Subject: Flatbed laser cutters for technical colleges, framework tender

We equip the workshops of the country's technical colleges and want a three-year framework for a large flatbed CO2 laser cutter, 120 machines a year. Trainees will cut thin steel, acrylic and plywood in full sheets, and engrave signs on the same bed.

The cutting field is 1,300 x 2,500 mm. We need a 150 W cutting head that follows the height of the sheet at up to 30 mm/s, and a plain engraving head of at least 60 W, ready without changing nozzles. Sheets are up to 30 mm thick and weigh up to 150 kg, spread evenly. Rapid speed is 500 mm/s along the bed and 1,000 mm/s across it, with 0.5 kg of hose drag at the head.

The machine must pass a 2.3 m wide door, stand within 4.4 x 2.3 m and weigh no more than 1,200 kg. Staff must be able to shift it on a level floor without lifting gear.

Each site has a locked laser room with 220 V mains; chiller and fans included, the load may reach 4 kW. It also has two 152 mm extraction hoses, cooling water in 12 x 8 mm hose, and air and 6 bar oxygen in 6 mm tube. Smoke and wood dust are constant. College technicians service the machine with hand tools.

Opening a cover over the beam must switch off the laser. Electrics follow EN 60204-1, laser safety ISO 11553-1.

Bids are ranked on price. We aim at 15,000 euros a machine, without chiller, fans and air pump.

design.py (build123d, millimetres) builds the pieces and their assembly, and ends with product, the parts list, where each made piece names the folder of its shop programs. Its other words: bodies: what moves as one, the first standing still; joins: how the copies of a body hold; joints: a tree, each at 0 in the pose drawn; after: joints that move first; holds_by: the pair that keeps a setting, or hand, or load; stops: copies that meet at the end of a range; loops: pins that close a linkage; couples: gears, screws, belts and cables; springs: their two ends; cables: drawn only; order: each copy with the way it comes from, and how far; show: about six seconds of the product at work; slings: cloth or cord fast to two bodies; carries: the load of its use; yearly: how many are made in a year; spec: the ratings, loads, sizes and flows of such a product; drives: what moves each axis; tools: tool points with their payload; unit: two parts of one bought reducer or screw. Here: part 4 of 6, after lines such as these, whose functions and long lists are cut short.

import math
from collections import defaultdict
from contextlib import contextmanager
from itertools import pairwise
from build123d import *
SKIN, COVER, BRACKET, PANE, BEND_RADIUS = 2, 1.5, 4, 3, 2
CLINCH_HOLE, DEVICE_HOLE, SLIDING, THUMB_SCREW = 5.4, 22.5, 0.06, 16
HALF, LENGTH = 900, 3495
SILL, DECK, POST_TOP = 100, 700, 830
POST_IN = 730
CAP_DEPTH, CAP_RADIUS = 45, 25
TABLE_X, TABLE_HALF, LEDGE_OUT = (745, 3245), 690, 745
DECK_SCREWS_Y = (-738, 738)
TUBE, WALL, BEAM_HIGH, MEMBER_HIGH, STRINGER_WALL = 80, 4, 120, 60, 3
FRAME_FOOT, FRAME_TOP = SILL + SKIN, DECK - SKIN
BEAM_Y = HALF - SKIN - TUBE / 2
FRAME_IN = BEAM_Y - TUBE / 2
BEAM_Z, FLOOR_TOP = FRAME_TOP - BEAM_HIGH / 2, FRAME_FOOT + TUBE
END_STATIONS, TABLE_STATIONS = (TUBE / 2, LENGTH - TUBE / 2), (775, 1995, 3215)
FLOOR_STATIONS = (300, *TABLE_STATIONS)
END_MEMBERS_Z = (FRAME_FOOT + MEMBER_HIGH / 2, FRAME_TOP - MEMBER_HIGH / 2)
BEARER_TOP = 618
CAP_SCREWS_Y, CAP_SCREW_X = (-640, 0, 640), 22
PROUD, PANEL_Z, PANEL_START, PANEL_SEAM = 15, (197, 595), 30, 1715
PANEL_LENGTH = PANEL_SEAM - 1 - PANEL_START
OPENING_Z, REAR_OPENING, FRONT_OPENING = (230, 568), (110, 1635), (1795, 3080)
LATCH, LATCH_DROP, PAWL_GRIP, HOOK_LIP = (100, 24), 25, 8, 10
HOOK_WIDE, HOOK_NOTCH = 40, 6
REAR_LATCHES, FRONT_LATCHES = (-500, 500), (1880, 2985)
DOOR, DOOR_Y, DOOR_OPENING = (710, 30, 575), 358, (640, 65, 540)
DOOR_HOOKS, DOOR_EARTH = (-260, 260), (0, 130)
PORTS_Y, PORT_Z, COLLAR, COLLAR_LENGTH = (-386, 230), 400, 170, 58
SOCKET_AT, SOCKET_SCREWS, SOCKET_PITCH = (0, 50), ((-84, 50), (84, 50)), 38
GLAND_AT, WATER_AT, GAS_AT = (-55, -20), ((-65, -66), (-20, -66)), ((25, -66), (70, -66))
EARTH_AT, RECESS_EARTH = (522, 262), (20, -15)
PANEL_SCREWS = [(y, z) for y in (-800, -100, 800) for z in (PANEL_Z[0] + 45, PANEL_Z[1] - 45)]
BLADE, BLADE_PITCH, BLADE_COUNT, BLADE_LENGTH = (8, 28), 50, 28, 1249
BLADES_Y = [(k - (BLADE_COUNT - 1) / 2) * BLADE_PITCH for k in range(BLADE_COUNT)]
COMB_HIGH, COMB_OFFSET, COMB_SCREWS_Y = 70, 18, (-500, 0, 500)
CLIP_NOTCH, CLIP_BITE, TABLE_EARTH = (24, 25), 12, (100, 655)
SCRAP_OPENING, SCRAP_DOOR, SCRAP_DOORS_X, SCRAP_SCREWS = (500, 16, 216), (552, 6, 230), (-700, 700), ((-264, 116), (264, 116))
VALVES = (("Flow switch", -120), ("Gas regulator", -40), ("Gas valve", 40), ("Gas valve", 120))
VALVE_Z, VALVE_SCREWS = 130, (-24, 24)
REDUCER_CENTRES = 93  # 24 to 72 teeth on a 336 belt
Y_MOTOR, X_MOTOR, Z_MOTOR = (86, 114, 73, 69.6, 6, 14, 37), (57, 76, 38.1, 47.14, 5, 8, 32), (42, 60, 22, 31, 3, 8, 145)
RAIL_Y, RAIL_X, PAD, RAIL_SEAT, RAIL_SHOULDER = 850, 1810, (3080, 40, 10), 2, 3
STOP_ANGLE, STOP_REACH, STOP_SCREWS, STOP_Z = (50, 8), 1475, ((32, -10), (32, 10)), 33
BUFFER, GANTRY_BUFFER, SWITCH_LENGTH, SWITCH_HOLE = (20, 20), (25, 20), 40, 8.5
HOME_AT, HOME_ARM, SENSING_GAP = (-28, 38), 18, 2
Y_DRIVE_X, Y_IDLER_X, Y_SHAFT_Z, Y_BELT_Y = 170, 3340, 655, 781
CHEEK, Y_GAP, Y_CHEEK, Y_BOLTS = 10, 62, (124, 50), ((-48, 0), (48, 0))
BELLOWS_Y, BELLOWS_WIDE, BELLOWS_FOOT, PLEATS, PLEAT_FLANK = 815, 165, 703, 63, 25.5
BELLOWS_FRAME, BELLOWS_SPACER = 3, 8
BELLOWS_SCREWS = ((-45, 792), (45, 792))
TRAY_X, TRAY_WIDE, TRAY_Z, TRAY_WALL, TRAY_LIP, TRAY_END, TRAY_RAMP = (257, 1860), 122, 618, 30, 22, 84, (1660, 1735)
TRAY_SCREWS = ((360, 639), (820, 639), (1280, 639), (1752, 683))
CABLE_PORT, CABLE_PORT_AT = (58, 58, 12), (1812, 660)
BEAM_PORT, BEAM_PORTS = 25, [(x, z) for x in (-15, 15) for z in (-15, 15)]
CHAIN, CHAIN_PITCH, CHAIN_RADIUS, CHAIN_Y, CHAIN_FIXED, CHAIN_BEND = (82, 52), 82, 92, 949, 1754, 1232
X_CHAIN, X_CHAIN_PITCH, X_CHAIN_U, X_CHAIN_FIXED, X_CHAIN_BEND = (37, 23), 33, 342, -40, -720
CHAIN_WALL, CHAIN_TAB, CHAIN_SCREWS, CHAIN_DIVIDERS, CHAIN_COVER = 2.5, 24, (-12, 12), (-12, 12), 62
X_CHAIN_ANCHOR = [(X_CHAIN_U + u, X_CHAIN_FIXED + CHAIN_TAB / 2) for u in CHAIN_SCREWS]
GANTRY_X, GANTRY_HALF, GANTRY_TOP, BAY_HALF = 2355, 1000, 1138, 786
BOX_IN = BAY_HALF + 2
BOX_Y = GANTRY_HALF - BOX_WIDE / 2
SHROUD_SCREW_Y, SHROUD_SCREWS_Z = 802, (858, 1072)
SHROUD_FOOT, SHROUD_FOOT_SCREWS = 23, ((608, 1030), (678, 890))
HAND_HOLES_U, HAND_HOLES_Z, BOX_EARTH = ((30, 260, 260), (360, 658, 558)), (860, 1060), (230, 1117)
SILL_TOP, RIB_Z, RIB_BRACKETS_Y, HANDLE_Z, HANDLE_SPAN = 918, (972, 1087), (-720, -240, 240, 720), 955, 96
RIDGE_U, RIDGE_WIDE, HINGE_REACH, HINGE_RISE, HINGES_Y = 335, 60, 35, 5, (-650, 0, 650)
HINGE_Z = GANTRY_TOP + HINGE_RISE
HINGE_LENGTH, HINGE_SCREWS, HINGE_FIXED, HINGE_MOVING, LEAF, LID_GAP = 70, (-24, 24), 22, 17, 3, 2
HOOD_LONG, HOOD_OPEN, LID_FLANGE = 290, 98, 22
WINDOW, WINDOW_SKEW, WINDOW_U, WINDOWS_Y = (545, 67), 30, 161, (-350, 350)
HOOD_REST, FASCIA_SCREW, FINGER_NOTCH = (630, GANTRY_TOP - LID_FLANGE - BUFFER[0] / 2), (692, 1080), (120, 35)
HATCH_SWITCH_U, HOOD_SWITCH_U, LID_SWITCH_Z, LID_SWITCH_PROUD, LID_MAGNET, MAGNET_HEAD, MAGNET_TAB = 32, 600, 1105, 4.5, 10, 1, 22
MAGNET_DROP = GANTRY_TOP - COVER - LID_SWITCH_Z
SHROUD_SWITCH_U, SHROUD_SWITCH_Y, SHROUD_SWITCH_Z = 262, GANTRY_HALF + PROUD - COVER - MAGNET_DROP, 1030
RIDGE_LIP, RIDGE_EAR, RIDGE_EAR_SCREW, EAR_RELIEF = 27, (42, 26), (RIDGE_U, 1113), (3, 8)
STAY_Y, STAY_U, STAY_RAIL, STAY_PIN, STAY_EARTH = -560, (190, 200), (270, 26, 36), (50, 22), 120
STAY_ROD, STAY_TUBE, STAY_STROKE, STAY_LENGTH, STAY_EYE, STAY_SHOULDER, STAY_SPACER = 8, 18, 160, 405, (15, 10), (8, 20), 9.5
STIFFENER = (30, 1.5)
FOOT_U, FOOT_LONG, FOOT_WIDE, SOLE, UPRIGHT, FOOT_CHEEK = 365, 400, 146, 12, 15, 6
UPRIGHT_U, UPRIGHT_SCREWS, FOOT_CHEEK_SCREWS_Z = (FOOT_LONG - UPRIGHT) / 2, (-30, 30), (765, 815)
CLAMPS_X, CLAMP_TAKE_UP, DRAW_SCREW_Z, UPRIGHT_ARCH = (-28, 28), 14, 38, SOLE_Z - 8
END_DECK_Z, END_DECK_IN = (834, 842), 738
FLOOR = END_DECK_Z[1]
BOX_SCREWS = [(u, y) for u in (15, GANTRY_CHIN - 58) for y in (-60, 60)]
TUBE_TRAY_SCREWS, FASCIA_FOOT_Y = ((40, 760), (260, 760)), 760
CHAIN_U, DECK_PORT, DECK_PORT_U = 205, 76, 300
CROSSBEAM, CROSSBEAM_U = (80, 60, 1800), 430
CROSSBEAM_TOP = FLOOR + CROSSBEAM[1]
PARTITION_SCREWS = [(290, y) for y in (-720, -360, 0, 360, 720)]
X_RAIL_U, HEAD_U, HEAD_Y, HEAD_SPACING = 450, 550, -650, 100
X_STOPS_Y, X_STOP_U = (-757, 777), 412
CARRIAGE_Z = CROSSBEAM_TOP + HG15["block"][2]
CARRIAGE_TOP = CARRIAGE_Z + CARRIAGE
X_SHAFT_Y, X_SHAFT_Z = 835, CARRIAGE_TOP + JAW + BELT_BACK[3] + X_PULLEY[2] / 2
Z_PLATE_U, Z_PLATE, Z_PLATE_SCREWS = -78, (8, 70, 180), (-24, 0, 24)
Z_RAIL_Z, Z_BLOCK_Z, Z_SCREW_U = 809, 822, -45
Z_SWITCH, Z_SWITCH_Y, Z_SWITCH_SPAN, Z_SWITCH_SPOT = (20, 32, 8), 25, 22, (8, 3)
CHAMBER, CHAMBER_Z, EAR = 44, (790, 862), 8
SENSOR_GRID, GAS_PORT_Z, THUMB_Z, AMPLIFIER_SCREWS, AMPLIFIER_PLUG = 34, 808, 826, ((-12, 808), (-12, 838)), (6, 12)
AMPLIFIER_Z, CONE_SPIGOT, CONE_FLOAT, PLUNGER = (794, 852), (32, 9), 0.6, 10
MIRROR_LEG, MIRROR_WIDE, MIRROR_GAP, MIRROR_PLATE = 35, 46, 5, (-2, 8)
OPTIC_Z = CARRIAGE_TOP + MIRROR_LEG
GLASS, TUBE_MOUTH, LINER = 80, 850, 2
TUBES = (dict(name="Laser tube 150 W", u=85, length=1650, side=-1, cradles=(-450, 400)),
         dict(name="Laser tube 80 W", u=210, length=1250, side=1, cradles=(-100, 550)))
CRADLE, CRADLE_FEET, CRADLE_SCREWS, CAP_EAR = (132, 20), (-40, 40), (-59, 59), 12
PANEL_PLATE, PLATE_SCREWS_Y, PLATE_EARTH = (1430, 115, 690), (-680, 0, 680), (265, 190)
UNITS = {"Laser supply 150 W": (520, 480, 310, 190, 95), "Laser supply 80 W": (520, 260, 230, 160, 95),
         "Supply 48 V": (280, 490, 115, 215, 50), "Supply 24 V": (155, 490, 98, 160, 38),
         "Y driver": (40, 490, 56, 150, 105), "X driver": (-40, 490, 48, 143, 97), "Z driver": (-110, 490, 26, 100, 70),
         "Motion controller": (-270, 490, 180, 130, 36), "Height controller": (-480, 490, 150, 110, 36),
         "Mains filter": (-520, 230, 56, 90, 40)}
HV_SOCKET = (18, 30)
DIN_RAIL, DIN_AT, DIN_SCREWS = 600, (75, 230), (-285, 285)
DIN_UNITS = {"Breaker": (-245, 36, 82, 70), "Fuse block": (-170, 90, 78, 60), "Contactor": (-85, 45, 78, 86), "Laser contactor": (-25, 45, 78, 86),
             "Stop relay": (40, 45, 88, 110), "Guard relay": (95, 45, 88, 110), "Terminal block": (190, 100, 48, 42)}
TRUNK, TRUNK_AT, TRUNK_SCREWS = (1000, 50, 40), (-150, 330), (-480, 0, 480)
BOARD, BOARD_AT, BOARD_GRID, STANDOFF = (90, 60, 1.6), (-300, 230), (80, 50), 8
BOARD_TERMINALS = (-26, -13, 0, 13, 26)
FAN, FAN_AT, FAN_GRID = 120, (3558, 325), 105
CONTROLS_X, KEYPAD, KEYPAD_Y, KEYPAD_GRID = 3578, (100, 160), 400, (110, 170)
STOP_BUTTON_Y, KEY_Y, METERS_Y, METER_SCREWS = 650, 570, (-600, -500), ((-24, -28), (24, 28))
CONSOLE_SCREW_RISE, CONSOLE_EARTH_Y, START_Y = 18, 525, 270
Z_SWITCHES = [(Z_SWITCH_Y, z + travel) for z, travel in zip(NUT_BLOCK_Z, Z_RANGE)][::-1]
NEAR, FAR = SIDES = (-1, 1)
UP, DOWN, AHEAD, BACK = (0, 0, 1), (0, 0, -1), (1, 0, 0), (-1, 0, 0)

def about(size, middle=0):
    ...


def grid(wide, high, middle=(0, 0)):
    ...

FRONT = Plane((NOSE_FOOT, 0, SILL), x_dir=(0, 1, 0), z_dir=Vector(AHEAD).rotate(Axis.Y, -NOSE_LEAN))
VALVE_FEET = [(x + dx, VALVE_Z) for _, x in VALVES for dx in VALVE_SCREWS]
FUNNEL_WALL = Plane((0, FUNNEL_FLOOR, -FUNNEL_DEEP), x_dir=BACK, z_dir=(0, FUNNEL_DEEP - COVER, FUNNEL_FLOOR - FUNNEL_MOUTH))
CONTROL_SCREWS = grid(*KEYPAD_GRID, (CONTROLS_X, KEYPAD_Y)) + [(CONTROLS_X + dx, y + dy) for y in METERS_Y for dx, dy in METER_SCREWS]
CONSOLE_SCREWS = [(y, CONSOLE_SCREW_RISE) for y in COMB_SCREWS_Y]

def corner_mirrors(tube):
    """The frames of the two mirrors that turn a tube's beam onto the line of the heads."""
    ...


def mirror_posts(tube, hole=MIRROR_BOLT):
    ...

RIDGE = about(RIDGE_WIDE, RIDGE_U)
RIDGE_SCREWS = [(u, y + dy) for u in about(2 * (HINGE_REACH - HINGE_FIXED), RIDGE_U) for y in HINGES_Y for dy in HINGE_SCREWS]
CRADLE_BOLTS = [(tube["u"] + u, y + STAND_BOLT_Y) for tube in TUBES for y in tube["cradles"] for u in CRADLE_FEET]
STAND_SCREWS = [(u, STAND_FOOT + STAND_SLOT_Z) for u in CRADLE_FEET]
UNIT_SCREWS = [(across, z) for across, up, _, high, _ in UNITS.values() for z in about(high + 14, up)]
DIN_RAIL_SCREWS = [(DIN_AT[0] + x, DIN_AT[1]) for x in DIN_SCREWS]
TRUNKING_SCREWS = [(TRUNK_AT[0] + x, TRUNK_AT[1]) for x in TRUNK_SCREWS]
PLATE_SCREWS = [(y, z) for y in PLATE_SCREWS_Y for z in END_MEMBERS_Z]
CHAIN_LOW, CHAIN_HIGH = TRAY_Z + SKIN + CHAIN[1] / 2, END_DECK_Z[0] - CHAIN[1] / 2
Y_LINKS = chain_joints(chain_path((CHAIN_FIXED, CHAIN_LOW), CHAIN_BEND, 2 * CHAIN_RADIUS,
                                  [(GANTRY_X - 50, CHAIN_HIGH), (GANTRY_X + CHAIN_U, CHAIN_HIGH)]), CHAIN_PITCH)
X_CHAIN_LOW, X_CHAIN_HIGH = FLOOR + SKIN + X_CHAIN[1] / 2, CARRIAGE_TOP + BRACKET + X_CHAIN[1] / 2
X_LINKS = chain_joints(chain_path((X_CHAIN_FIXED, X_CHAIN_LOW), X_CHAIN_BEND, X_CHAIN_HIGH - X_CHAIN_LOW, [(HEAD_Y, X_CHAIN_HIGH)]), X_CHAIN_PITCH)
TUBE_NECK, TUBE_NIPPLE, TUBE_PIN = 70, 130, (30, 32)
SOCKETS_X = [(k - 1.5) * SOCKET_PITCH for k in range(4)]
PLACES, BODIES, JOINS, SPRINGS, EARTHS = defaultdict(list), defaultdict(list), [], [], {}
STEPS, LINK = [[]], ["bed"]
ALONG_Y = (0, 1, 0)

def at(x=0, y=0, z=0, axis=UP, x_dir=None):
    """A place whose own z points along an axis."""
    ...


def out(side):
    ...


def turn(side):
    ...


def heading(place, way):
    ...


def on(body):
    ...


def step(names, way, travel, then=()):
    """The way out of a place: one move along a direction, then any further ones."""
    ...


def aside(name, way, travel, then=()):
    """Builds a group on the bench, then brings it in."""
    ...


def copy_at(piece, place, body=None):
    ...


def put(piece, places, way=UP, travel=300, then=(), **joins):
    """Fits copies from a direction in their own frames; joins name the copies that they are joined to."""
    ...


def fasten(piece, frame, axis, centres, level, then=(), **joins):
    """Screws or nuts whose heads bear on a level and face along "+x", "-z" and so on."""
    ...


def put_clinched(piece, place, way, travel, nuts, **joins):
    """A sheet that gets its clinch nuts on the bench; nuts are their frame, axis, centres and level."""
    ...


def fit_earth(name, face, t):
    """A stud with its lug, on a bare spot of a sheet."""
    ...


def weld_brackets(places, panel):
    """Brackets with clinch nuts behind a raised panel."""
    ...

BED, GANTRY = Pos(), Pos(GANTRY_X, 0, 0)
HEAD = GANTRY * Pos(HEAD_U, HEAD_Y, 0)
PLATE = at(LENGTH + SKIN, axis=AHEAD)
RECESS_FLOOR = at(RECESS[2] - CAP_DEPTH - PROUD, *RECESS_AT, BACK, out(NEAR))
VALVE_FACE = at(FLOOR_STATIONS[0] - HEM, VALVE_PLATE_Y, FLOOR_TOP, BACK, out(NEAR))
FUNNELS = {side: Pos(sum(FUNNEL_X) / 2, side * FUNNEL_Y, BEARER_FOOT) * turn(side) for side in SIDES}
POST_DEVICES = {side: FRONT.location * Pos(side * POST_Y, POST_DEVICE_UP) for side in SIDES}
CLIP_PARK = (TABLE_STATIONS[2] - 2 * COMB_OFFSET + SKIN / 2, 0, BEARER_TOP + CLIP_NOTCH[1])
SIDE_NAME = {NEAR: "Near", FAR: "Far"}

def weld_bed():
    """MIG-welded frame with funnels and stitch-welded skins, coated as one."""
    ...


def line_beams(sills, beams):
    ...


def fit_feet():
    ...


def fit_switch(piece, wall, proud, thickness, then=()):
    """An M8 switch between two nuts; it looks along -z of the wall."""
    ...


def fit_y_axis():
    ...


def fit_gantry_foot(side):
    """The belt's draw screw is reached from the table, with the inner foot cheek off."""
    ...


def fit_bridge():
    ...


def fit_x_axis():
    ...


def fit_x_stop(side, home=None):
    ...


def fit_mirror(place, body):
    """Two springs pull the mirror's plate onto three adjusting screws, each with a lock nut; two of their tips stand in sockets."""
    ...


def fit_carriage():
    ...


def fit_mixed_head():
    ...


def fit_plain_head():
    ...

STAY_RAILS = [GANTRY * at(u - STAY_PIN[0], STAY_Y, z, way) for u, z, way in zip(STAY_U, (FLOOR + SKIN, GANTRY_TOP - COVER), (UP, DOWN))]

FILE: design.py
STAY_STUD = at(STAY_EARTH, BRACKET / 2, STAY_PIN[1], ALONG_Y, UP)
STAY_FACE = STAY_Y - BRACKET / 2
STAY_FOOT, STAY_HEAD = [(rail * Pos(STAY_PIN[0], 0, STAY_PIN[1])).position - Vector(ALONG_Y) * (BRACKET + STAY_SHOULDER[1] + STAY_SPACER) / 2 for rail in STAY_RAILS]
STAY_WAY = (STAY_HEAD - STAY_FOOT).normalized()


def fit_tubes():
    floor = FLOOR + SKIN
    with aside("tube tray", UP, 300):
        tray = put("Tube tray", GANTRY)
        fasten("Clinch nut", GANTRY, "-z", PARTITION_SCREWS + X_CHAIN_ANCHOR, FLOOR, press=tray)
        put("Grey spring rail", STAY_RAILS[0], travel=30, then=[(20, 0, 0), (0, 0, 100)], weld=tray)
        fit_earth("tray", STAY_RAILS[0] * STAY_STUD, BRACKET)
    fasten("Button screw M5x10", GANTRY, "+z", [(u, side * y) for side in SIDES for u, y in TUBE_TRAY_SCREWS], floor)
    put_clinched("Partition", GANTRY, UP, 300, (GANTRY, "-z", RIDGE_SCREWS, GANTRY_TOP - SKIN))
    fasten("Button screw M4x8", GANTRY, "+z", PARTITION_SCREWS, floor + SKIN)
    cradles = [GANTRY * Pos(tube["u"], y, OPTIC_Z) for tube in TUBES for y in tube["cradles"]]
    for k, cradle in enumerate(cradles):
        with aside(f"cradle {k + 1}", UP, 300):
            put("Cradle stand", cradle)
            put("Tube cradle", cradle)
            fasten("Cap screw M6x20", cradle, "+y", STAND_SCREWS, CRADLE[1] / 2 + BRACKET)
    fasten("Button screw M6x16", GANTRY, "-z", CRADLE_BOLTS, FLOOR)
    fasten("Nut M6", GANTRY, "+z", CRADLE_BOLTS, floor + BRACKET)
    for tube in TUBES:
        with aside(tube["name"], UP, 300):
            mouth = GANTRY * at(tube["u"], tube["side"] * TUBE_MOUTH, OPTIC_Z, out(-tube["side"]), UP)
            glass = put(tube["name"], mouth)
            put("Anode boot", mouth * at(z=tube["length"] - TUBE_PIN[0], axis=AHEAD), travel=30, press=glass)
            put("Tube liner", [GANTRY * at(tube["u"], y - CRADLE[1] / 2, OPTIC_Z, ALONG_Y) for y in tube["cradles"]], "wound", glue=glass)
        for k, plane in enumerate(corner_mirrors(tube)):
            with aside(f"{tube['name']} mirror {k + 1}", UP, 200):
                fit_mirror(GANTRY * plane.location, "gantry")
        fasten("Cap screw M6x60", GANTRY, "+z", mirror_posts(tube), OPTIC_Z + MIRROR_WIDE / 2)
    for k, cradle in enumerate(cradles):
        put("Cradle cap", cradle, clamp=[f"Tube liner-{k + 1}"])
        fasten("Cap screw M5x25", cradle, "+z", [(u, 0) for u in CRADLE_SCREWS], CAP_EAR)


def fit_end_box(side):
    box, wall = GANTRY * Pos(0, side * BOX_Y, 0), side * GANTRY_HALF
    screws, (inward, outward) = [(side * SHROUD_SCREW_Y, z) for z in SHROUD_SCREWS_Z], ("-y", "+y")[::side]
    with aside(f"{SIDE_NAME[side]} end box", out(side), 10, [(0, 0, 350)]):
        hoop = put("End hoop", box)
        put("Clinch nut", [GANTRY * at(COVER, *p, AHEAD) for p in screws], travel=10, press=hoop)
        nuts = (GANTRY, inward, SHROUD_FOOT_SCREWS, wall - side * COVER)
        plate = put_clinched("End wall", GANTRY * Pos(0, wall - side * COVER / 2, 0), out(side), 300, nuts, weld=hoop)
        put("Switch tab", GANTRY * at(SHROUD_SWITCH_U, wall - side * COVER, SHROUD_SWITCH_Z, out(side), (0, 0, side)), DOWN, 30, weld=plate)
        nuts = (GANTRY, outward, [FASCIA_SCREW, RIDGE_EAR_SCREW], side * (BOX_IN + SKIN))
        put_clinched("Bulkhead", GANTRY * Pos(0, side * (BOX_IN + SKIN / 2), 0), out(-side), 300, nuts, weld=hoop)
        fit_earth(f"{SIDE_NAME[side]} box", GANTRY * at(BOX_EARTH[0], side * (BOX_IN + SKIN), BOX_EARTH[1], out(side), (-side, 0, 0)), SKIN)
        put("Buffer", GANTRY * at(HOOD_REST[0], side * BOX_IN, HOOD_REST[1], out(-side)), travel=20)
        put("Nut M6", GANTRY * at(HOOD_REST[0], side * (BOX_IN + SKIN), HOOD_REST[1], out(side)), travel=20)
        if side == NEAR:
            for u in (HATCH_SWITCH_U, HOOD_SWITCH_U):
                fit_switch("Lid switch", GANTRY * at(u, -BOX_IN, LID_SWITCH_Z, out(NEAR)), LID_SWITCH_PROUD, SKIN, [(20, 0, -300)])
        fit_switch("Lid switch", GANTRY * at(SHROUD_SWITCH_U, side * SHROUD_SWITCH_Y, SHROUD_SWITCH_Z, AHEAD), LID_SWITCH_PROUD, COVER, [(0, 0, -300)])
    fasten("Button screw M4x8", GANTRY, inward, [RIDGE_EAR_SCREW], side * (BOX_IN - SKIN))
    for pair, to_opening in ((BOX_SCREWS[:2], [(0, 0, 190), (45, 0, 0)]), (BOX_SCREWS[2:], [(-125, 0, 40)])):
        fasten("Button screw M4x8", box, "+z", pair, FLOOR + COVER, [*to_opening, (0, 250 * side, 0)])
    put("Shroud spacer", [GANTRY * at(0, *p, BACK, UP) for p in screws], travel=30)
    # The magnet leaves the switch backward and comes out through the end wall's rear opening
    with aside(f"{SIDE_NAME[side]} end shroud with magnet", BACK, 20, [(0, 250 * side, 0)]):
        shroud = put(f"{SIDE_NAME[side]} end shroud", GANTRY * Pos(0, wall, 0))
        face = SHROUD_SWITCH_U - LID_SWITCH_PROUD - SENSING_GAP - MAGNET_HEAD
        fit_magnet_tab("Grey magnet tab", GANTRY * at(face, wall + side * (PROUD - COVER), SHROUD_SWITCH_Z, out(side), (0, 0, -side)), shroud)
    fasten("Button screw M4x20", GANTRY, "-x", screws, -PROUD)
    fasten("Button screw M4x8", GANTRY, outward, SHROUD_FOOT_SCREWS, wall + side * COVER)


def fit_magnet_tab(piece, place, cover):
    put(piece, place, DOWN, 30, weld=cover)
    fasten("Lid magnet", place, "-y", [(0, -MAGNET_DROP)], 0)
    fasten("Nut M8x1", place, "+y", [(0, -MAGNET_DROP)], COVER)


def fit_magnet(shut, u, lid):
    """shut is the gantry's frame, swung with the lid."""
    face = LID_SWITCH_PROUD + SENSING_GAP + MAGNET_HEAD - BOX_IN
    fit_magnet_tab("Magnet tab", shut * Pos(u, face, GANTRY_TOP - COVER), lid)


def fit_lid(body, line, angle):
    """A lid on three friction hinges; line is the frame of its hinge, with the shut lid along +x."""
    swung = line * Rot(Y=-angle)
    for y in HINGES_Y:
        names = [copy_at("Hinge base", line * Pos(0, y, 0), "gantry"), copy_at("Hinge leaf", swung * Pos(0, y, 0), body)]
        STEPS[-1].append(step(names, heading(swung, BACK), 50))
    fasten("Button screw M4x6", swung, "+x", [(y + dy, -HINGE_MOVING) for y in HINGES_Y for dy in HINGE_SCREWS], LID_GAP + COVER)


HATCH_LINE, HOOD_LINE = [GANTRY * Pos(u, 0, HINGE_Z) for u in about(2 * HINGE_REACH, RIDGE_U)]


def fit_hatch():
    # The gas spring goes in with the hatch open; the order has both in their shut place
    with on("hatch"), aside("hatch", UP, 300):
        hatch = put("Hatch", HATCH_LINE)
        rails = put("Spring rail", [STAY_RAILS[1], Pos(0, -2 * STAY_Y, 0) * STAY_RAILS[1] * turn(NEAR)], weld=hatch)
        corner = COVER + STIFFENER[0] / 2
        put("Hatch stiffener", GANTRY * Pos(corner, 0, GANTRY_TOP - corner), DOWN, 60, weld=hatch + rails)
        fit_magnet(GANTRY, HATCH_SWITCH_U, hatch)
        fit_earth("hatch", STAY_RAILS[1] * STAY_STUD * at(z=-BRACKET, axis=DOWN, x_dir=BACK), BRACKET)
        rib = GANTRY * at(0, 0, sum(RIB_Z) / 2, BACK)
        with aside("hatch rib", BACK, 50):
            weld_brackets([rib * Pos(y, 0, 0) for y in RIB_BRACKETS_Y], put("Hatch rib", rib))
        fasten("Button screw M4x8", rib, "-z", [(y, 0) for y in RIB_BRACKETS_Y], -COVER)
        put("Handle", GANTRY * at(0, 0, HANDLE_Z, BACK))
        fasten("Button screw M4x8", GANTRY, "+x", [(y, HANDLE_Z) for y in about(HANDLE_SPAN)], COVER)
        fit_lid("hatch", HATCH_LINE * turn(NEAR), 0)
    fasten("Button screw M4x8", GANTRY, "+z", [p for p in RIDGE_SCREWS if p[0] < RIDGE_U], GANTRY_TOP + LEAF)
    ends = [copy_at(f"Gas spring {part}", at(*eye, STAY_WAY, Vector(ALONG_Y).cross(STAY_WAY)), f"stay {part}") for part, eye in (("rod", STAY_FOOT), ("cylinder", STAY_HEAD))]
    STEPS[-1].append(step(ends, out(NEAR), 200))
    for body, eye, rise in (("gantry", STAY_FOOT, 45), ("hatch", STAY_HEAD, -45)):
        with on(body):
            put("Stay spacer", at(eye.X, STAY_FACE, eye.Z, out(NEAR)), AHEAD, 25)
            put("Shoulder screw", at(eye.X, STAY_FACE, eye.Z, out(NEAR)), travel=40)
            fasten("Nut M6", BED, "+y", [(eye.X, eye.Z)], STAY_FACE + BRACKET, [(40, 0, rise)])


def close_gantry():
    for side in SIDES:
        fit_end_box(side)
    put("Fascia", GANTRY, AHEAD, 200)
    fasten("Button screw M4x8", GANTRY, "+z", [(BOX_SCREWS[-1][0], side * FASCIA_FOOT_Y) for side in SIDES], FLOOR + COVER, [(-120, 0, 0)])
    put("Button screw M4x8", [GANTRY * at(FASCIA_SCREW[0], side * (BOX_IN - COVER), FASCIA_SCREW[1], out(-side)) for side in SIDES], travel=12)
    with on("hood"), aside("hood", UP, 100):
        swung = HOOD_LINE * Rot(Y=-HOOD_OPEN)
        hood = put("Hood", swung)
        fit_magnet(swung * HOOD_LINE.inverse() * GANTRY, HOOD_SWITCH_U, hood)
        # The panes are stuck on with foam tape
        put("Pane", [swung * Pos(WINDOW_U, y, -HINGE_RISE - COVER) for y in WINDOWS_Y], DOWN, 50, glue=hood)
        fit_lid("hood", HOOD_LINE, HOOD_OPEN)
    fasten("Button screw M4x8", GANTRY, "+z", [p for p in RIDGE_SCREWS if p[0] > RIDGE_U], GANTRY_TOP + LEAF)

def fit_cabinet():
    for side in SIDES:
        vent = at(FAN_AT[0], side * HALF, FAN_AT[1], out(side))
        put("Fan", vent * Pos(0, 0, -SKIN), DOWN, 200)
        put("Fan filter", vent)
        fasten("Button screw M4x20", vent, "+z", grid(FAN_GRID, FAN_GRID), 6)
    for side, piece in zip(SIDES, ("Stop button", "Main switch")):
        put(piece, POST_DEVICES[side], travel=60)
        put("Panel nut", POST_DEVICES[side] * at(z=-SKIN, axis=DOWN), travel=45, then=[(0, 0, -150), (0, -150 * side, 0)])
    with aside("electrical plate", AHEAD, 10, [(0, 0, 750)]):
        plate = put("Electrical plate", PLATE)
        fasten("Clinch nut", PLATE, "-z", UNIT_SCREWS + TRUNKING_SCREWS + DIN_RAIL_SCREWS, -SKIN, press=plate)
        fit_earth("plate", PLATE * Pos(*PLATE_EARTH), SKIN)
        put("Standoff", [PLATE * Pos(*p, -SKIN) for p in grid(*BOARD_GRID, BOARD_AT)], DOWN, 20, press=plate)
        put("Interlock board", PLATE * Pos(*BOARD_AT, STANDOFF - SKIN))
        fasten("Button screw M3x6", PLATE, "+z", grid(*BOARD_GRID, BOARD_AT), STANDOFF - SKIN + BOARD[2])
        rail = put("DIN rail", PLATE * Pos(*DIN_AT))
        fasten("Button screw M4x6", PLATE, "+z", DIN_RAIL_SCREWS, 1)
        for name, (x, *_) in DIN_UNITS.items():
            put(name, PLATE * Pos(DIN_AT[0] + x, DIN_AT[1]), snap=rail)
        put("Trunking", PLATE * Pos(*TRUNK_AT))
        for name, (across, up, *_) in UNITS.items():
            put(name, PLATE * Pos(across, up))
        fasten("Button screw M4x6", PLATE, "+z", UNIT_SCREWS + TRUNKING_SCREWS, 2)
    fasten("Button screw M4x8", PLATE, "+z", PLATE_SCREWS, 0, [(130, 0, 0)])
    deck = Pos(CONTROLS_X, 0, DECK)
    with aside("console", UP, 750):
        fasten("Clinch nut", BED, "-z", CONTROL_SCREWS, FRAME_TOP, press=put("Console", BED))
        fit_earth("console", at(CONTROLS_X, CONSOLE_EARTH_Y, FRAME_TOP, DOWN, out(NEAR)), SKIN)
        fit_earth("table", at(TABLE_X[1], *TABLE_EARTH, BACK, DOWN), SKIN)
        put("Keypad", deck * Pos(0, KEYPAD_Y))
        put("Tube meter", [deck * Pos(0, y) for y in METERS_Y])
        fasten("Button screw M4x8", BED, "+z", CONTROL_SCREWS, DECK + 4)
        put("Stop button", deck * Pos(0, STOP_BUTTON_Y))
        put("Key switch", deck * Pos(0, KEY_Y))
        put("Start button", deck * Pos(0, START_Y))
        put("Panel nut", [deck * at(0, y, -SKIN, DOWN) for y in (STOP_BUTTON_Y, KEY_Y, START_Y)], travel=45)
        for side in SIDES:
            hang_panel("Cabinet door", FRONT.location * Pos(side * DOOR_Y, 0, 0), DOOR_OPENING[1:], DOOR_HOOKS, [0], "Door lock")
    fasten("Button screw M4x8", FRONT.location, "+z", CONSOLE_SCREWS, 0)


def fit_decks():
    for name, x in VALVES:
        put(name, VALVE_FACE * Pos(x, VALVE_Z), travel=80)
    fasten("Button screw M4x8", VALVE_FACE, "+z", VALVE_FEET, 3)
    put("Rear deck", BED)
    fasten("Button screw M4x8", BED, "+z", [(x, y) for x in END_STATIONS for y in DECK_SCREWS_Y], DECK)
    fasten("Button screw M4x8", BED, "+z", [(x, y) for x in (TABLE_STATIONS[0] - COMB_OFFSET, TABLE_STATIONS[2] + COMB_OFFSET) for y in COMB_SCREWS_Y], BEARER_TOP + SKIN)


def fit_bellows_and_chain(side):
    rear, front = about(FOOT_LONG, GANTRY_X + FOOT_U)
    line = Pos(0, side * BELLOWS_Y, 0)
    ends = [(line * Pos(x, 0, 0) * turn(way), body) for x, way, body in ((0, 1, "bed"), (rear, -1, "gantry"), (front, 1, "gantry"), (LENGTH, -1, "bed"))]
    for end, body in ends:
        with on(body):
            put("Bellows strap", end * Pos(BELLOWS_FRAME, 0, 0))
    for piece, pair in (("Rear bellows", ends[:2]), ("Front bellows", ends[2:])):
        with aside(f"{SIDE_NAME[side]} {piece.lower()}", UP, 300):
            put(piece, pair[0][0])
            for end, body in pair:
                with on(body):
                    put("Bellows spacer", [end * at(0, *p, AHEAD) for p in BELLOWS_SCREWS], DOWN, 10)
    out_of_post = [(0, 0, -372), (0, -48 * side, 0)]
    for (end, body), then in zip(ends, ((), (), (), out_of_post)):
        screw, wall = ("Button screw M4x10", SKIN) if body == "bed" else ("Button screw M4x25", UPRIGHT)
        with on(body):
            fasten(screw, end, "-x", BELLOWS_SCREWS, -wall, then)
    with on("gantry"):
        for wall in SIDES:
            cheek = line * GANTRY * Pos(FOOT_U, wall * (FOOT_WIDE + FOOT_CHEEK) / 2, 0) * turn(wall)
            put("Foot cheek", cheek)
            fasten("Button screw M5x16", cheek, "+y", [(end * UPRIGHT_U, z) for end in SIDES for z in FOOT_CHEEK_SCREWS_Z], FOOT_CHEEK / 2)
    anchor = [(CHAIN_FIXED + CHAIN_TAB / 2, side * CHAIN_Y + y) for y in CHAIN_SCREWS]
    put_clinched(f"{SIDE_NAME[side]} chain tray", Pos(0, side * HALF, 0), out(side), 300, (BED, "-z", anchor, TRAY_Z))
    put("Button screw M4x10", [at(x, side * (HALF + SKIN), z, out(side)) for x, z in TRAY_SCREWS], travel=15)
    put("Y drag chain", Pos(0, side * CHAIN_Y, 0))
    fasten("Button screw M4x8", BED, "+z", anchor, TRAY_Z + SKIN + CHAIN_WALL)


def fasten_chains():
    fasten("Button screw M4x8", GANTRY, "-z", [(CHAIN_U + CHAIN_TAB / 2, side * CHAIN_Y + y) for side in SIDES for y in CHAIN_SCREWS], END_DECK_Z[0] - CHAIN_WALL)
    put("X drag chain", GANTRY * at(X_CHAIN_U, x_dir=ALONG_Y), "threaded")
    fasten("Button screw M4x8", GANTRY, "+z", X_CHAIN_ANCHOR, FLOOR + SKIN + CHAIN_WALL)
    with on("carriage"):
        fasten("Button screw M4x8", GANTRY, "+z", [(u, HEAD_Y + CHAIN_TAB / 2) for u, _ in X_CHAIN_ANCHOR], CARRIAGE_TOP + BRACKET + CHAIN_WALL)


def fit_rear_cap():
    face = -CAP_DEPTH - PROUD
    brackets = [at(0, y, z + way[2] * MEMBER_HIGH / 2, way) for y in CAP_SCREWS_Y for z, way in zip(END_MEMBERS_Z, (UP, DOWN))]
    with aside("rear cap", BACK, 200):
        cap = put("Rear cap", BED)
        put("Cap rim", BED, weld=cap)
        put("Cap bracket", brackets, AHEAD, 60, weld=cap)
        with aside("rear panel", BACK, 100):
            panel = put("Rear panel", BED)
            put("Rear panel ledge", [Pos(0, 0, z) for z in (PANEL_Z[0], PANEL_Z[1] - COVER)], AHEAD, 100, weld=panel)
            put("Port collar", [at(face + COVER, y, PORT_Z, AHEAD) for y in PORTS_Y], travel=60, weld=panel)
            put_clinched("Service recess", RECESS_FLOOR, DOWN, 60, (RECESS_FLOOR, "-z", SOCKET_SCREWS, -SKIN), weld=panel)
            weld_brackets([at(-CAP_DEPTH, *p, BACK, UP) for p in PANEL_SCREWS], panel)
            fit_earth("outside", at(face, *EARTH_AT, BACK, out(NEAR)), COVER)
            fit_earth("recess", RECESS_FLOOR * at(*RECESS_EARTH, -SKIN, DOWN, out(NEAR)), SKIN)
        fasten("Button screw M4x8", BED, "+x", PANEL_SCREWS, SKIN - CAP_DEPTH)
        socket = put("Socket strip", RECESS_FLOOR * Pos(*SOCKET_AT), travel=80)
        fasten("Button screw M4x16", RECESS_FLOOR, "+z", SOCKET_SCREWS, 10)
        put("Mains gland", RECESS_FLOOR * Pos(*GLAND_AT), travel=80)
        fasten("Panel nut", RECESS_FLOOR, "-z", [GLAND_AT], -SKIN)
        for piece, spots in (("Bulkhead nipple", WATER_AT), ("Gas bulkhead", GAS_AT)):
            put(piece, [RECESS_FLOOR * Pos(*p) for p in spots], travel=80)
        fasten("Nut M12x1", RECESS_FLOOR, "-z", WATER_AT + GAS_AT, -SKIN)
    put("Button screw M4x8", [place * Pos(CAP_SCREW_X, 0, SKIN) for place in brackets], travel=20, then=[(TUBE, 0, 0)])
    put("Mains plug", RECESS_FLOOR * Pos(SOCKETS_X[2], SOCKET_AT[1], 10), travel=80, press=socket)


def hang_panel(piece, frame, opening, hooks, latches, latch_piece="Panel latch"):
    """Two hooks drop into notches in the opening's lower edge; the latches' pawls grip behind its upper one."""
    name = f"{piece} {len(PLACES[piece]) + 1}"
    with aside(name, heading(frame, ALONG_Y), HOOK_LIP + 2, [heading(frame, (0, 0, 200))]):
        panel = put(piece, frame)
        put("Panel hook", [frame * Pos(x, opening[0] - HOOK_NOTCH, 0) for x in hooks], DOWN, 30, weld=panel)
        if "door" in piece:
            fit_earth(name, frame * at(*DOOR_EARTH, PROUD - COVER, DOWN), COVER)
        if "front" in piece:
            rim = Pos(0, 0, (PROUD - COVER) / 2) * Rot(Y=0 if hooks[0] > 0 else 180)
            put("Panel nose rim", frame * rim, heading(rim, DOWN), 30, weld=panel)
    # Latch and pawl are fitted on the bench, and a quarter turn frees the panel; here they stand locked and go on last
    for x in latches:
        latch = frame * Pos(x, opening[1] - LATCH_DROP, 0)
        put(latch_piece, latch * Pos(0, 0, PROUD), travel=40)
        put("Latch pawl", latch * Pos(0, 0, -SKIN), DOWN, 100)
        put("Flange screw M4x8", latch * at(z=-2 * SKIN, axis=DOWN), travel=100)


def fit_panels():
    for side in SIDES:
        for x in SCRAP_DOORS_X:
            door = FUNNELS[side] * FUNNEL_WALL.location * Pos(x, 0, 0)
            put("Scrap door", door, travel=10, then=[(0, 450 * side, 0)])
            put("Thumb screw", [door * Pos(*p, COVER - THUMB_SCREW) for p in SCRAP_SCREWS], travel=20)
        hang_panel("Rear side panel", at(PANEL_START + PANEL_LENGTH / 2, side * HALF, 0, out(side), (-side, 0, 0)), OPENING_Z, REAR_LATCHES, REAR_LATCHES)
        spots = [-side * x for x in FRONT_LATCHES]
        hang_panel(f"{SIDE_NAME[side]} front panel", at(0, side * HALF, 0, out(side), (-side, 0, 0)), OPENING_Z, spots, spots)


def fit_table():
    for rear, front in pairwise(TABLE_STATIONS):
        places = [Pos(rear + COMB_OFFSET, 0, BEARER_TOP), Pos(front - COMB_OFFSET, 0, BEARER_TOP) * turn(NEAR)]
        combs = put("Blade comb", places, travel=85)
        for place in places:
            fasten("Button screw M4x8", place, "+z", [(0, y) for y in COMB_SCREWS_Y], SKIN)
        middle = TABLE_STATIONS[1] + math.copysign(BLADE_LENGTH + 1, rear + front - 2 * TABLE_STATIONS[1]) / 2
        put("Blade", [Pos(middle, y, DECK) for y in BLADES_Y], travel=40, rests=combs)
    put("Work clip", Pos(*CLIP_PARK), travel=80, clamp=combs[1:])


line_beams(*weld_bed())
fit_feet()
fit_y_axis()
with on("gantry"):
    fit_gantry_foot(NEAR)
    fit_gantry_foot(FAR)
fit_cabinet()
fit_decks()
fit_table()
fit_bellows_and_chain(NEAR)
fit_bellows_and_chain(FAR)
with on("gantry"):
    fit_bridge()
    fit_x_axis()
    fit_tubes()
    fit_x_stop(NEAR, home=(-1, CARRIAGE_Z - CROSSBEAM_TOP))
    with on("carriage"):
        fit_carriage()
        fit_mixed_head()
        fit_plain_head()
    fasten_chains()
    fit_hatch()
    close_gantry()
fit_rear_cap()
fit_panels()


# ---------------------------------------------------------------- cables and hoses

# Ties hold the runs to the frame and relieve them at both ends of each chain; they are left off
CABLES = []
BLACK_LEAD, GREY_LEAD, RED_LEAD, EARTH_LEAD, WATER_HOSE, GAS_HOSE = (f"{colour} rubber" for colour in ("black", "dark grey", "red", "#b8b830", "#d8d8d0", "blue"))
TRUNK_ENDS = about(TRUNK[0] - 30, TRUNK_AT[0])
FLOOR_RUN = FLOOR_TOP + 8


def via(*points, body="bed"):
    frame = {"bed": BED, "gantry": GANTRY}.get(body, HEAD)
    return [(body, frame.position + Vector(p)) for p in points]


def cable(d, finish, *legs):
    """Runs straight between its points and rounds each corner, with three diameters' radius or more where there is room."""
    route = [point for leg in legs for point in leg]
    route = route[:1] + [b for a, b in pairwise(route) if (b[1] - a[1]).length > 1]
    runs = [b[1] - a[1] for a, b in pairwise(route)]
    through = [(*route[0], runs[0])]
    for (body, corner), (before, after) in zip(route[1:], pairwise(runs)):
        reach = min(max(3.3 * d, 15), (0.9 if before is runs[0] else 0.48) * before.length, (0.9 if after is runs[-1] else 0.48) * after.length)
        through += [(body, corner - before.normalized() * reach, before), (body, corner + after.normalized() * reach, after)]
    through.append((*route[-1], runs[-1]))
    CABLES.append({"d": d, "finish": finish,
                   "through": [[body, [round(v, 1) for v in point], [round(v, 3) for v in way.normalized()]] for body, point, way in through]})


def to_trunking(*points):
    """From a point in the cabinet into the wiring duct, the cables taking its twenty lanes in turn."""
    x, y, z = points[-1]
    lane, y_in = len(CABLES), min(max(y, TRUNK_ENDS[0]), TRUNK_ENDS[1])
    level = TRUNK_AT[1] + 7 * (lane % 5 - 2)
    return via(*points, (x, y_in, level), (LENGTH + 14 + 7 * (lane // 5 % 4), y_in, level))


def terminal(name, way=0):
    across, up, _, high, deep = UNITS[name]
    x, y, z = LENGTH + SKIN + deep + 12, across + 5 * way, up + 10 - high / 2
    return to_trunking((x, y, z), (x + 28, y, z))


def pole(name, across, upper):
    offset, _, high, deep = DIN_UNITS[name]
    y, z = DIN_AT[0] + offset + across, DIN_AT[1] + (high - 12) * (0.5 if upper else -0.5)
    return to_trunking((LENGTH + SKIN + 0.7 * deep, y, z), (LENGTH + deep + 28, y, z))


def board_terminal(k):
    x, y, z = LENGTH + STANDOFF + 6, BOARD_AT[0] + BOARD_TERMINALS[k], BOARD_AT[1] + BOARD[1] / 2 - 2
    return to_trunking((x, y, z), (x, y, z + 28), (x + 55, y, z + 28))


def console_lead(y, deep):
    return to_trunking((CONTROLS_X, y, DECK - deep), (CONTROLS_X, y, DECK - 80), (CONTROLS_X + 72, y, DECK - 80))


def post_lead(side, lane=0):
    """From the back of a device on a front post, down into the cabinet."""
    back, (x, y, z) = [tuple((POST_DEVICES[side] * Pos(lane, 0, -deep)).position) for deep in (40, 85)]
    return to_trunking(back, (x, y, z), (x, y, 400), (LENGTH + 160, side * POST_IN, 400))


def earth_lead(name, rise=30):
    """Out of a lug's barrel and away from its sheet."""
    body, face = EARTHS[name]
    return [(body, (face * Pos(0, y, z)).position) for y, z in ((-18, 2.6), (-36, 2.6), (-36, rise))]


def floor_run(y):
    """Along the floor members and past the electrical plate."""
    return via((FLOOR_STATIONS[0] + 120, y, FLOOR_RUN)) + to_trunking((LENGTH + 160, y, FLOOR_RUN))


def recess_point(spot, depth):
    return tuple((RECESS_FLOOR * Pos(*spot, -depth)).position)


def valve_point(k, up, proud=16):
    return tuple((VALVE_FACE * Pos(VALVES[k][1], VALVE_Z + up, proud)).position)


def from_rear(side, y, z):
    """Round the inside of the rear cap into a top beam."""
    return via(*[(x, side * across, z) for x, across in ((110, y - 130), (-24, y - 130), (-24, y), (CABLE_PORT_AT[0] - 300, y))])


def from_front(y, z):
    return via((LENGTH + 150, y, z), (CABLE_PORT_AT[0] + 300, y, z))


def through_y_chain(side, port, lane, shift=(0, 0)):
    """Out of a port of the top beam, along a lane of the drag chain and up through the end deck."""
    x, z = (CABLE_PORT_AT[k] + BEAM_PORTS[port][k] + shift[k] for k in (0, 1))
    y = side * (CHAIN_Y + lane)
    bend = [(p.X, y, p.Y) for p, _ in Y_LINKS if p.X < CHAIN_BEND + CHAIN_PITCH]
    return (via((x, side * (BEAM_Y - 10), z), (x, y, z), (CHAIN_FIXED - 10, y, CHAIN_LOW), *bend)
            + via((-50, y, CHAIN_HIGH), (DECK_PORT_U, y, CHAIN_HIGH), (DECK_PORT_U, y, FLOOR + 70 + lane / 2), body="gantry"))


def through_x_chain(lane):
    """Along the small chain, then up and over the belt to the front of the crossbeam."""
    u, y = X_CHAIN_U + lane, 62 - lane
    bend = [(u, p.X, p.Y) for p, _ in X_LINKS if p.X < X_CHAIN_BEND + X_CHAIN_PITCH]
    return (via((u, X_CHAIN_FIXED + 90, X_CHAIN_LOW), *bend, body="gantry")
            + via((u - HEAD_U, y, X_CHAIN_HIGH), (u - HEAD_U, y, OPTIC_Z + 60), (Z_SCREW_U, y, OPTIC_Z + 60), body="carriage"))


def along_bay(lane, y):
    return via((RIDGE[0] + 9, -BAY_HALF - 60, FLOOR + 70 + lane / 2), (RIDGE[0] + 9, y, FLOOR + 70 + lane / 2), body="gantry")


def tube_point(tube, from_mouth, high):
    along = from_mouth if from_mouth > 0 else tube["length"] + from_mouth
    return tube["u"], tube["side"] * (TUBE_MOUTH - along), OPTIC_Z + high


def onto_tube(tube, from_mouth, high):
    return via(tube_point(tube, from_mouth, high + 55), tube_point(tube, from_mouth, high), body="gantry")


def between_tubes(lane, high):
    u, y = (TUBES[0]["u"] + TUBES[1]["u"]) / 2, BAY_HALF + 20 + 1.2 * lane
    return via((DECK_PORT_U - 30, y + 20, FLOOR + 70 + lane / 2), (u, y, FLOOR + 70 + lane / 2), (u, y, OPTIC_Z + high + 55), body="gantry")


def wire_supply():
    gland, plug = recess_point(GLAND_AT, -22), recess_point((SOCKETS_X[2], SOCKET_AT[1] - 34), -22)
    # Of the mains lead only the loop that hangs at the rear is drawn
    loop = [(gland, BACK), ((-105, 558, 354), (-3, 0, -2)), ((-168, 532, 280), (0, -1, -4)), ((-135, 514, 235), (4, -1, 0)), ((-72, 494, 295), (2, -1, 5)), (plug, UP)]
    CABLES.append({"d": 10, "finish": BLACK_LEAD, "through": [["bed", list(point), list(Vector(way).normalized())] for point, way in loop]})
    x, (y, z) = -CAP_DEPTH - PROUD - 4, EARTH_AT
    cable(4, EARTH_LEAD, via((x, y, z - 18), (x, y + 12, z - 84), (x - 6, y - 14, z - 84), (x - 8, y - 10, z - 24), (x - 10, y + 14, z - 24), (x - 8, y, z - 76)))
    cable(10, BLACK_LEAD, via(recess_point(GLAND_AT, -22), recess_point(GLAND_AT, 70), (50, 800, 330), (200, 800, FLOOR_RUN), (LENGTH + 80, 800, FLOOR_RUN)), post_lead(FAR, -5)[2::-1])
    cable(8, BLACK_LEAD, via(recess_point(SOCKET_AT, 18), recess_point(SOCKET_AT, 90), (70, 788, 380), (220, 788, FLOOR_RUN)), floor_run(788), pole("Fuse block", -35, False)[::-1])
    earth_bar = pole("Terminal block", 42, True)[::-1]
    cable(4, EARTH_LEAD, earth_lead("plate", 68), pole("Terminal block", 42, False)[1::-1])
    cable(4, EARTH_LEAD, earth_lead("console"), to_trunking((CONTROLS_X + 72, CONSOLE_EARTH_Y, DECK - 100)), earth_bar)
    cable(4, EARTH_LEAD, earth_lead("recess", 80), via((60, 813, 350), (210, 813, FLOOR_RUN)), floor_run(813), earth_bar)
    for k, side in enumerate(SIDES):
        # A loop lets the door be set down beside its opening
        slack = [(LENGTH + 180, side * y, z) for y, z in ((DOOR_Y, 150), (DOOR_Y - 250, 150))]
        cable(4, EARTH_LEAD, earth_lead(f"Cabinet door {k + 1}"), to_trunking(*slack), earth_bar)
    x, _, z = CLIP_PARK
    # The work clip's lead lies in the beam's reach, so it is a bare copper braid
    cable(4, "copper", earth_lead("table")[:2], via((x + 55, 640, z), (x + 20, 640, z), (x + 20, 0, z), (x + 11, 0, z + 40)))
    links = [(10, BLACK_LEAD, (post_lead, FAR, 5), (pole, "Breaker", 7, True)),
             (9, BLACK_LEAD, (pole, "Breaker", 7, False), (terminal, "Mains filter", -2)),
             (9, BLACK_LEAD, (terminal, "Mains filter", 2), (pole, "Terminal block", -42, True)),
             (9, BLACK_LEAD, (pole, "Terminal block", -28, True), (pole, "Contactor", 0, True)),
             (9, BLACK_LEAD, (pole, "Contactor", 0, False), (pole, "Laser contactor", 0, True)),
             (9, BLACK_LEAD, (pole, "Terminal block", 28, True), (pole, "Fuse block", -35, True)),
             (9, BLACK_LEAD, (pole, "Terminal block", 14, True), (pole, "Fuse block", -21, True)),
             (9, BLACK_LEAD, (pole, "Contactor", -14, False), (pole, "Fuse block", -7, True)),
             (9, BLACK_LEAD, (pole, "Laser contactor", -14, False), (pole, "Fuse block", 7, True)),
             (9, BLACK_LEAD, (pole, "Laser contactor", 0, False), (pole, "Fuse block", 21, True)),
             (7, BLACK_LEAD, (pole, "Fuse block", -21, False), (terminal, "Supply 24 V", -5)),
             (7, BLACK_LEAD, (pole, "Fuse block", -7, False), (terminal, "Supply 48 V", 5)),
             (7, BLACK_LEAD, (pole, "Fuse block", 7, False), (terminal, "Laser supply 150 W", -6)),
             (7, BLACK_LEAD, (pole, "Fuse block", 21, False), (terminal, "Laser supply 80 W", -6)),
             (5, RED_LEAD, (terminal, "Supply 48 V", -5), (terminal, "Y driver", 3)),
             (5, RED_LEAD, (terminal, "Supply 48 V", -2), (terminal, "X driver", 2)),
             # Stop circuit
             (4, RED_LEAD, (terminal, "Supply 24 V", 0), (pole, "Fuse block", 35, True)),
             (4, RED_LEAD, (pole, "Fuse block", 35, False), (console_lead, KEY_Y - 3, 40)),
             (4, RED_LEAD, (console_lead, KEY_Y + 3, 40), (pole, "Stop relay", -14, True)),
             (5, RED_LEAD, (pole, "Stop relay", -2, True), (console_lead, STOP_BUTTON_Y - 3, 40)),
             (5, RED_LEAD, (console_lead, STOP_BUTTON_Y + 3, 40), (post_lead, NEAR, -3)),
             (5, RED_LEAD, (post_lead, NEAR, 3), (pole, "Stop relay", 2, True)),
             (4, RED_LEAD, (console_lead, START_Y - 3, 40), (pole, "Stop relay", 14, True)),
             (5, RED_LEAD, (pole, "Stop relay", -14, False), (pole, "Contactor", 14, True)),
             (4, RED_LEAD, (pole, "Stop relay", 0, False), (terminal, "Z driver", 1)),
             (4, GREY_LEAD, (pole, "Stop relay", 14, False), (terminal, "Motion controller", -3)),
             # Guard circuit
             (4, RED_LEAD, (pole, "Stop relay", 0, False), (pole, "Guard relay", -14, True)),
             (4, RED_LEAD, (console_lead, START_Y + 3, 40), (pole, "Guard relay", 14, True)),
             (5, RED_LEAD, (pole, "Guard relay", -14, False), (pole, "Laser contactor", 14, True)),
             (4, GREY_LEAD, (pole, "Guard relay", 0, False), (board_terminal, 2)),
             (4, GREY_LEAD, (board_terminal, 4), (terminal, "Laser supply 150 W", -2)),
             (4, GREY_LEAD, (board_terminal, 4), (terminal, "Laser supply 80 W", -2)),
             # Logic and signals
             (4, RED_LEAD, (terminal, "Supply 24 V", 1), (terminal, "Motion controller", 7)),
             (4, RED_LEAD, (terminal, "Supply 24 V", 2), (terminal, "Height controller", 7)),
             (4, RED_LEAD, (terminal, "Supply 24 V", 3), (board_terminal, 0)),
             (4, GREY_LEAD, (terminal, "Motion controller", 5), (terminal, "Y driver", 0)),
             (4, GREY_LEAD, (terminal, "Motion controller", 4), (terminal, "X driver", 0)),
             (4, GREY_LEAD, (terminal, "Height controller", 5), (terminal, "Z driver", 0)),
             (4, GREY_LEAD, (terminal, "Motion controller", -7), (terminal, "Height controller", 3)),
             (4, GREY_LEAD, (terminal, "Motion controller", 3), (terminal, "Laser supply 150 W", -3)),
             (4, GREY_LEAD, (terminal, "Motion controller", 2), (terminal, "Laser supply 80 W", -3)),
             (4, GREY_LEAD, (terminal, "Motion controller", -6), (board_terminal, 3)),
             (5, GREY_LEAD, (terminal, "Motion controller", 0), (console_lead, KEYPAD_Y, 24)),
             (3, BLACK_LEAD, (terminal, "Laser supply 150 W", 0), (console_lead, METERS_Y[0], 30)),
             (3, BLACK_LEAD, (terminal, "Laser supply 80 W", 0), (console_lead, METERS_Y[1], 30))]
    for d, finish, (start, *a), (end, *b) in links:
        cable(d, finish, start(*a), end(*b)[::-1])
    for side in SIDES:
        hub = [(FAN_AT[0], side * (HALF - SKIN - 25), FAN_AT[1]), (FAN_AT[0], side * FRAME_IN, FAN_AT[1]), (LENGTH + 150, side * FRAME_IN, FAN_AT[1])]
        cable(4, GREY_LEAD, to_trunking(*hub), terminal("Supply 24 V", 5 + side)[::-1])


def wire_bed():
    x, y, z = Y_DRIVE_X + Y_MOTOR[0] / 2 + 5, Y_GAP / 2 + CHEEK + Y_MOTOR[1] - 8, Y_SHAFT_Z - REDUCER_CENTRES
    cable(9, BLACK_LEAD, via((x, y, z), (x + 50, y, z), (x + 50, -790, z), (x + 50, -790, FLOOR_RUN)), floor_run(-790), terminal("Y driver", -3)[::-1])
    x, y, z = RAIL_X + STOP_REACH + HOME_AT[0], HOME_AT[1] - RAIL_Y, UPRIGHT_ARCH - SENSING_GAP - SWITCH_LENGTH
    cable(4, GREY_LEAD, to_trunking((x, y, z), (x, y, z - 25), (x + 10, y, z - 65), (x + 10, -Y_BELT_Y, 420), (LENGTH + 80, -Y_BELT_Y, 420)), terminal("Motion controller", -5)[::-1])
    for k, proud, y, (end, *b) in ((0, 46, 776, (board_terminal, 1)), (2, 64, 780, (terminal, "Motion controller", -1)), (3, 64, 808, (terminal, "Motion controller", -2))):
        x, _, z = valve_point(k, 0, 84 + 5 * k)
        cable(4, GREY_LEAD, via(valve_point(k, 0, proud), valve_point(k, 0, 84 + 5 * k), (x, y, z), (x, y, FLOOR_RUN)), floor_run(y), end(*b)[::-1])
    for k, y in ((2, 784), (3, 794)):
        x, _, z = valve_point(k, 6, 100 + 5 * k)
        cable(4, RED_LEAD, via(valve_point(k, 6, 64), valve_point(k, 6, 100 + 5 * k), (x, y, z), (x, y, FLOOR_RUN)), floor_run(y), pole("Stop relay", 0, False)[::-1])

def wire_gantry():
    def feeder(start, port, lane, shift=(0, 0)):
        y, z = lane / 2 - BEAM_Y, BEAM_Z - 20 + lane / 3
        lead = start[:-2]
        return lead + via((lead[-1][1].X, lead[-1][1].Y, z)) + from_front(y, z) + through_y_chain(NEAR, port, lane, shift)

    u, y, z = CROSSBEAM_U - CROSSBEAM[0] / 2 - CHEEK - X_MOTOR[1] + 8, X_SHAFT_Y + X_MOTOR[0] / 2 + 5, X_SHAFT_Z + REDUCER_CENTRES
    cable(8, BLACK_LEAD, feeder(terminal("X driver", -2), 0, -30), along_bay(-30, y + 32), via((u, y + 32, z), (u, y, z), body="gantry"))
    u, y, z = X_STOP_U - HOME_AT[1], X_STOPS_Y[0] - HOME_AT[0], CARRIAGE_Z - SENSING_GAP - SWITCH_LENGTH
    cable(4, GREY_LEAD, feeder(terminal("Motion controller", -4), 2, 8, (4, 4)), along_bay(8, y)[:1],
          via((u, -BAY_HALF - 30, z - 25), (u, y, z - 25), (u, y, z), body="gantry"))
    tail, riser = LID_SWITCH_PROUD - BOX_IN - SWITCH_LENGTH, DECK_PORT_U - 10
    hatch, hood = [[(u, y, LID_SWITCH_Z) for y in (tail - 25, tail)] for u in (HATCH_SWITCH_U, HOOD_SWITCH_U)]
    cable(4, GREY_LEAD, feeder(pole("Guard relay", 0, True), 2, 3, (-4, 4)),
          via((riser, tail - 25, FLOOR + 72), (riser, tail - 25, LID_SWITCH_Z - 10), *hatch, body="gantry"))
    cable(4, GREY_LEAD, via(*hood[::-1], *hatch, body="gantry"))
    u = STAY_U[0] - STAY_PIN[0] + STAY_EARTH
    cable(4, EARTH_LEAD, feeder(pole("Terminal block", 42, True)[:2] + to_trunking((LENGTH + 150, DIN_AT[0] + DIN_UNITS["Terminal block"][0] + 42, DIN_AT[1] + 18)), 1, -16, (-5.5, 0)),
          via((u, -BAY_HALF, FLOOR + 60), (u, STAY_Y + 30, FLOOR + 60), body="gantry"), earth_lead("tray")[::-1])
    cable(4, EARTH_LEAD, earth_lead("tray"), via((u, STAY_Y + 140, FLOOR + 40), (u, STAY_Y + 140, GANTRY_TOP - 40), body="gantry"), earth_lead("hatch")[::-1])
    for side in SIDES:
        run = [(BOX_EARTH[0], side * (BAY_HALF - 30), BOX_EARTH[1] - 50), (RIDGE[0] - 12, side * (BAY_HALF - 60), FLOOR + 50), (RIDGE[0] - 12, STAY_Y + 60, FLOOR + 50)]
        cable(4, EARTH_LEAD, earth_lead(f"{SIDE_NAME[side]} box")[:2], via(*run, body="gantry"), earth_lead("tray")[::-1])
    amplifier = (AMPLIFIER_PLUG[0], CHAMBER / 2 + AMPLIFIER_PLUG[1])
    switch, plug = Z_PLATE_U + Z_PLATE[0] + Z_SWITCH[2] / 2, CARRIAGE_TOP + Z_MOTOR[1] - 8
    edge, (upper, lower) = Z_SWITCH_Y + Z_SWITCH[0] / 2, [z for _, z in Z_SWITCHES]
    to_head = [(6, ("Z driver", -1), 1, -22, (0, 0), -11, via((Z_SCREW_U, 73, plug), (Z_SCREW_U, Z_MOTOR[0] / 2 + 5, plug), body="carriage")),
               (4, ("Height controller", -3), 2, -8, (-4, -4), -5.5,
                via((Z_SCREW_U, 67, CARRIAGE_Z - 20), (switch, 67, upper), (switch, edge, upper), body="carriage")),
               (4, ("Height controller", -6), 2, -3, (4, -4), -1,
                via((Z_SCREW_U, 63, CARRIAGE_Z - 25), body="carriage") + via((*amplifier, AMPLIFIER_Z[1] + 36), (*amplifier, AMPLIFIER_Z[1]), body="head"))]
    for d, start, port, lane, shift, x_lane, end in to_head:
        cable(d, GREY_LEAD, feeder(terminal(*start), port, lane, shift), along_bay(lane, X_CHAIN_FIXED + 90), through_x_chain(x_lane), end)
    cable(3, GREY_LEAD, via((switch, edge, upper - 6), (switch, edge + 16, upper - 6), (switch, edge + 16, lower), (switch, edge, lower), body="carriage"))
    cable(3, BLACK_LEAD, via((*amplifier, AMPLIFIER_Z[0]), (4, 48, CHAMBER_Z[0] - 14), (0, 26, CHAMBER_Z[0] - 14), body="head"))


def pipe_lasers():
    main, second = TUBES
    nipple, (end, pin) = GLASS / 2 + 18, TUBE_PIN
    # Each high-voltage lead has a grommet of its own and lies between the dividers; its return runs with a water hose
    for tube, meter, side, ports in zip(TUBES, METERS_Y, SIDES, ((1, 0), (3, 2))):
        across, z, wide, _, deep = UNITS[tube["name"].replace("tube", "supply")]
        x, y, lane = LENGTH + SKIN + deep / 2, across + wide / 2 + HV_SOCKET[1], side * 5.5
        run = BEAM_Y + lane
        cable(10, RED_LEAD, via((x, y, z), (x, y + 70, z), (x + 30, run, z + 50), (x + 30, run, BEAM_Z - 20), (CABLE_PORT_AT[0] + 300, run, BEAM_Z - 20)),
              through_y_chain(FAR, ports[0], lane), between_tubes(lane, pin + 15), via(tube_point(tube, -end, pin + 70), tube_point(tube, -end, pin), body="gantry"))
        cable(3, BLACK_LEAD, console_lead(meter + 12, 30)[:2], from_front(BEAM_Y + side * 25, BEAM_Z - 45),
              through_y_chain(FAR, ports[1], side * 17, (0, 8)), between_tubes(side * 17, pin), onto_tube(tube, end, pin))
    cable(12, WATER_HOSE, via(recess_point(WATER_AT[1], 30), recess_point(WATER_AT[1], 170)), from_rear(FAR, BEAM_Y - 10, BEAM_Z - 40),
          through_y_chain(FAR, 0, -28), between_tubes(-28, nipple), onto_tube(main, -TUBE_NIPPLE, nipple))
    cable(12, WATER_HOSE, onto_tube(main, TUBE_NIPPLE, nipple)[::-1], onto_tube(second, -TUBE_NIPPLE, nipple))
    cable(12, WATER_HOSE, via(valve_point(0, 38), valve_point(0, 300)), from_rear(FAR, BEAM_Y - 8, BEAM_Z - 26),
          through_y_chain(FAR, 2, 28), between_tubes(28, nipple), onto_tube(second, TUBE_NIPPLE, nipple))
    cable(12, WATER_HOSE, via(valve_point(0, -38), valve_point(0, -90), valve_point(0, -90, 130), recess_point(WATER_AT[0], 110), recess_point(WATER_AT[0], 30)))
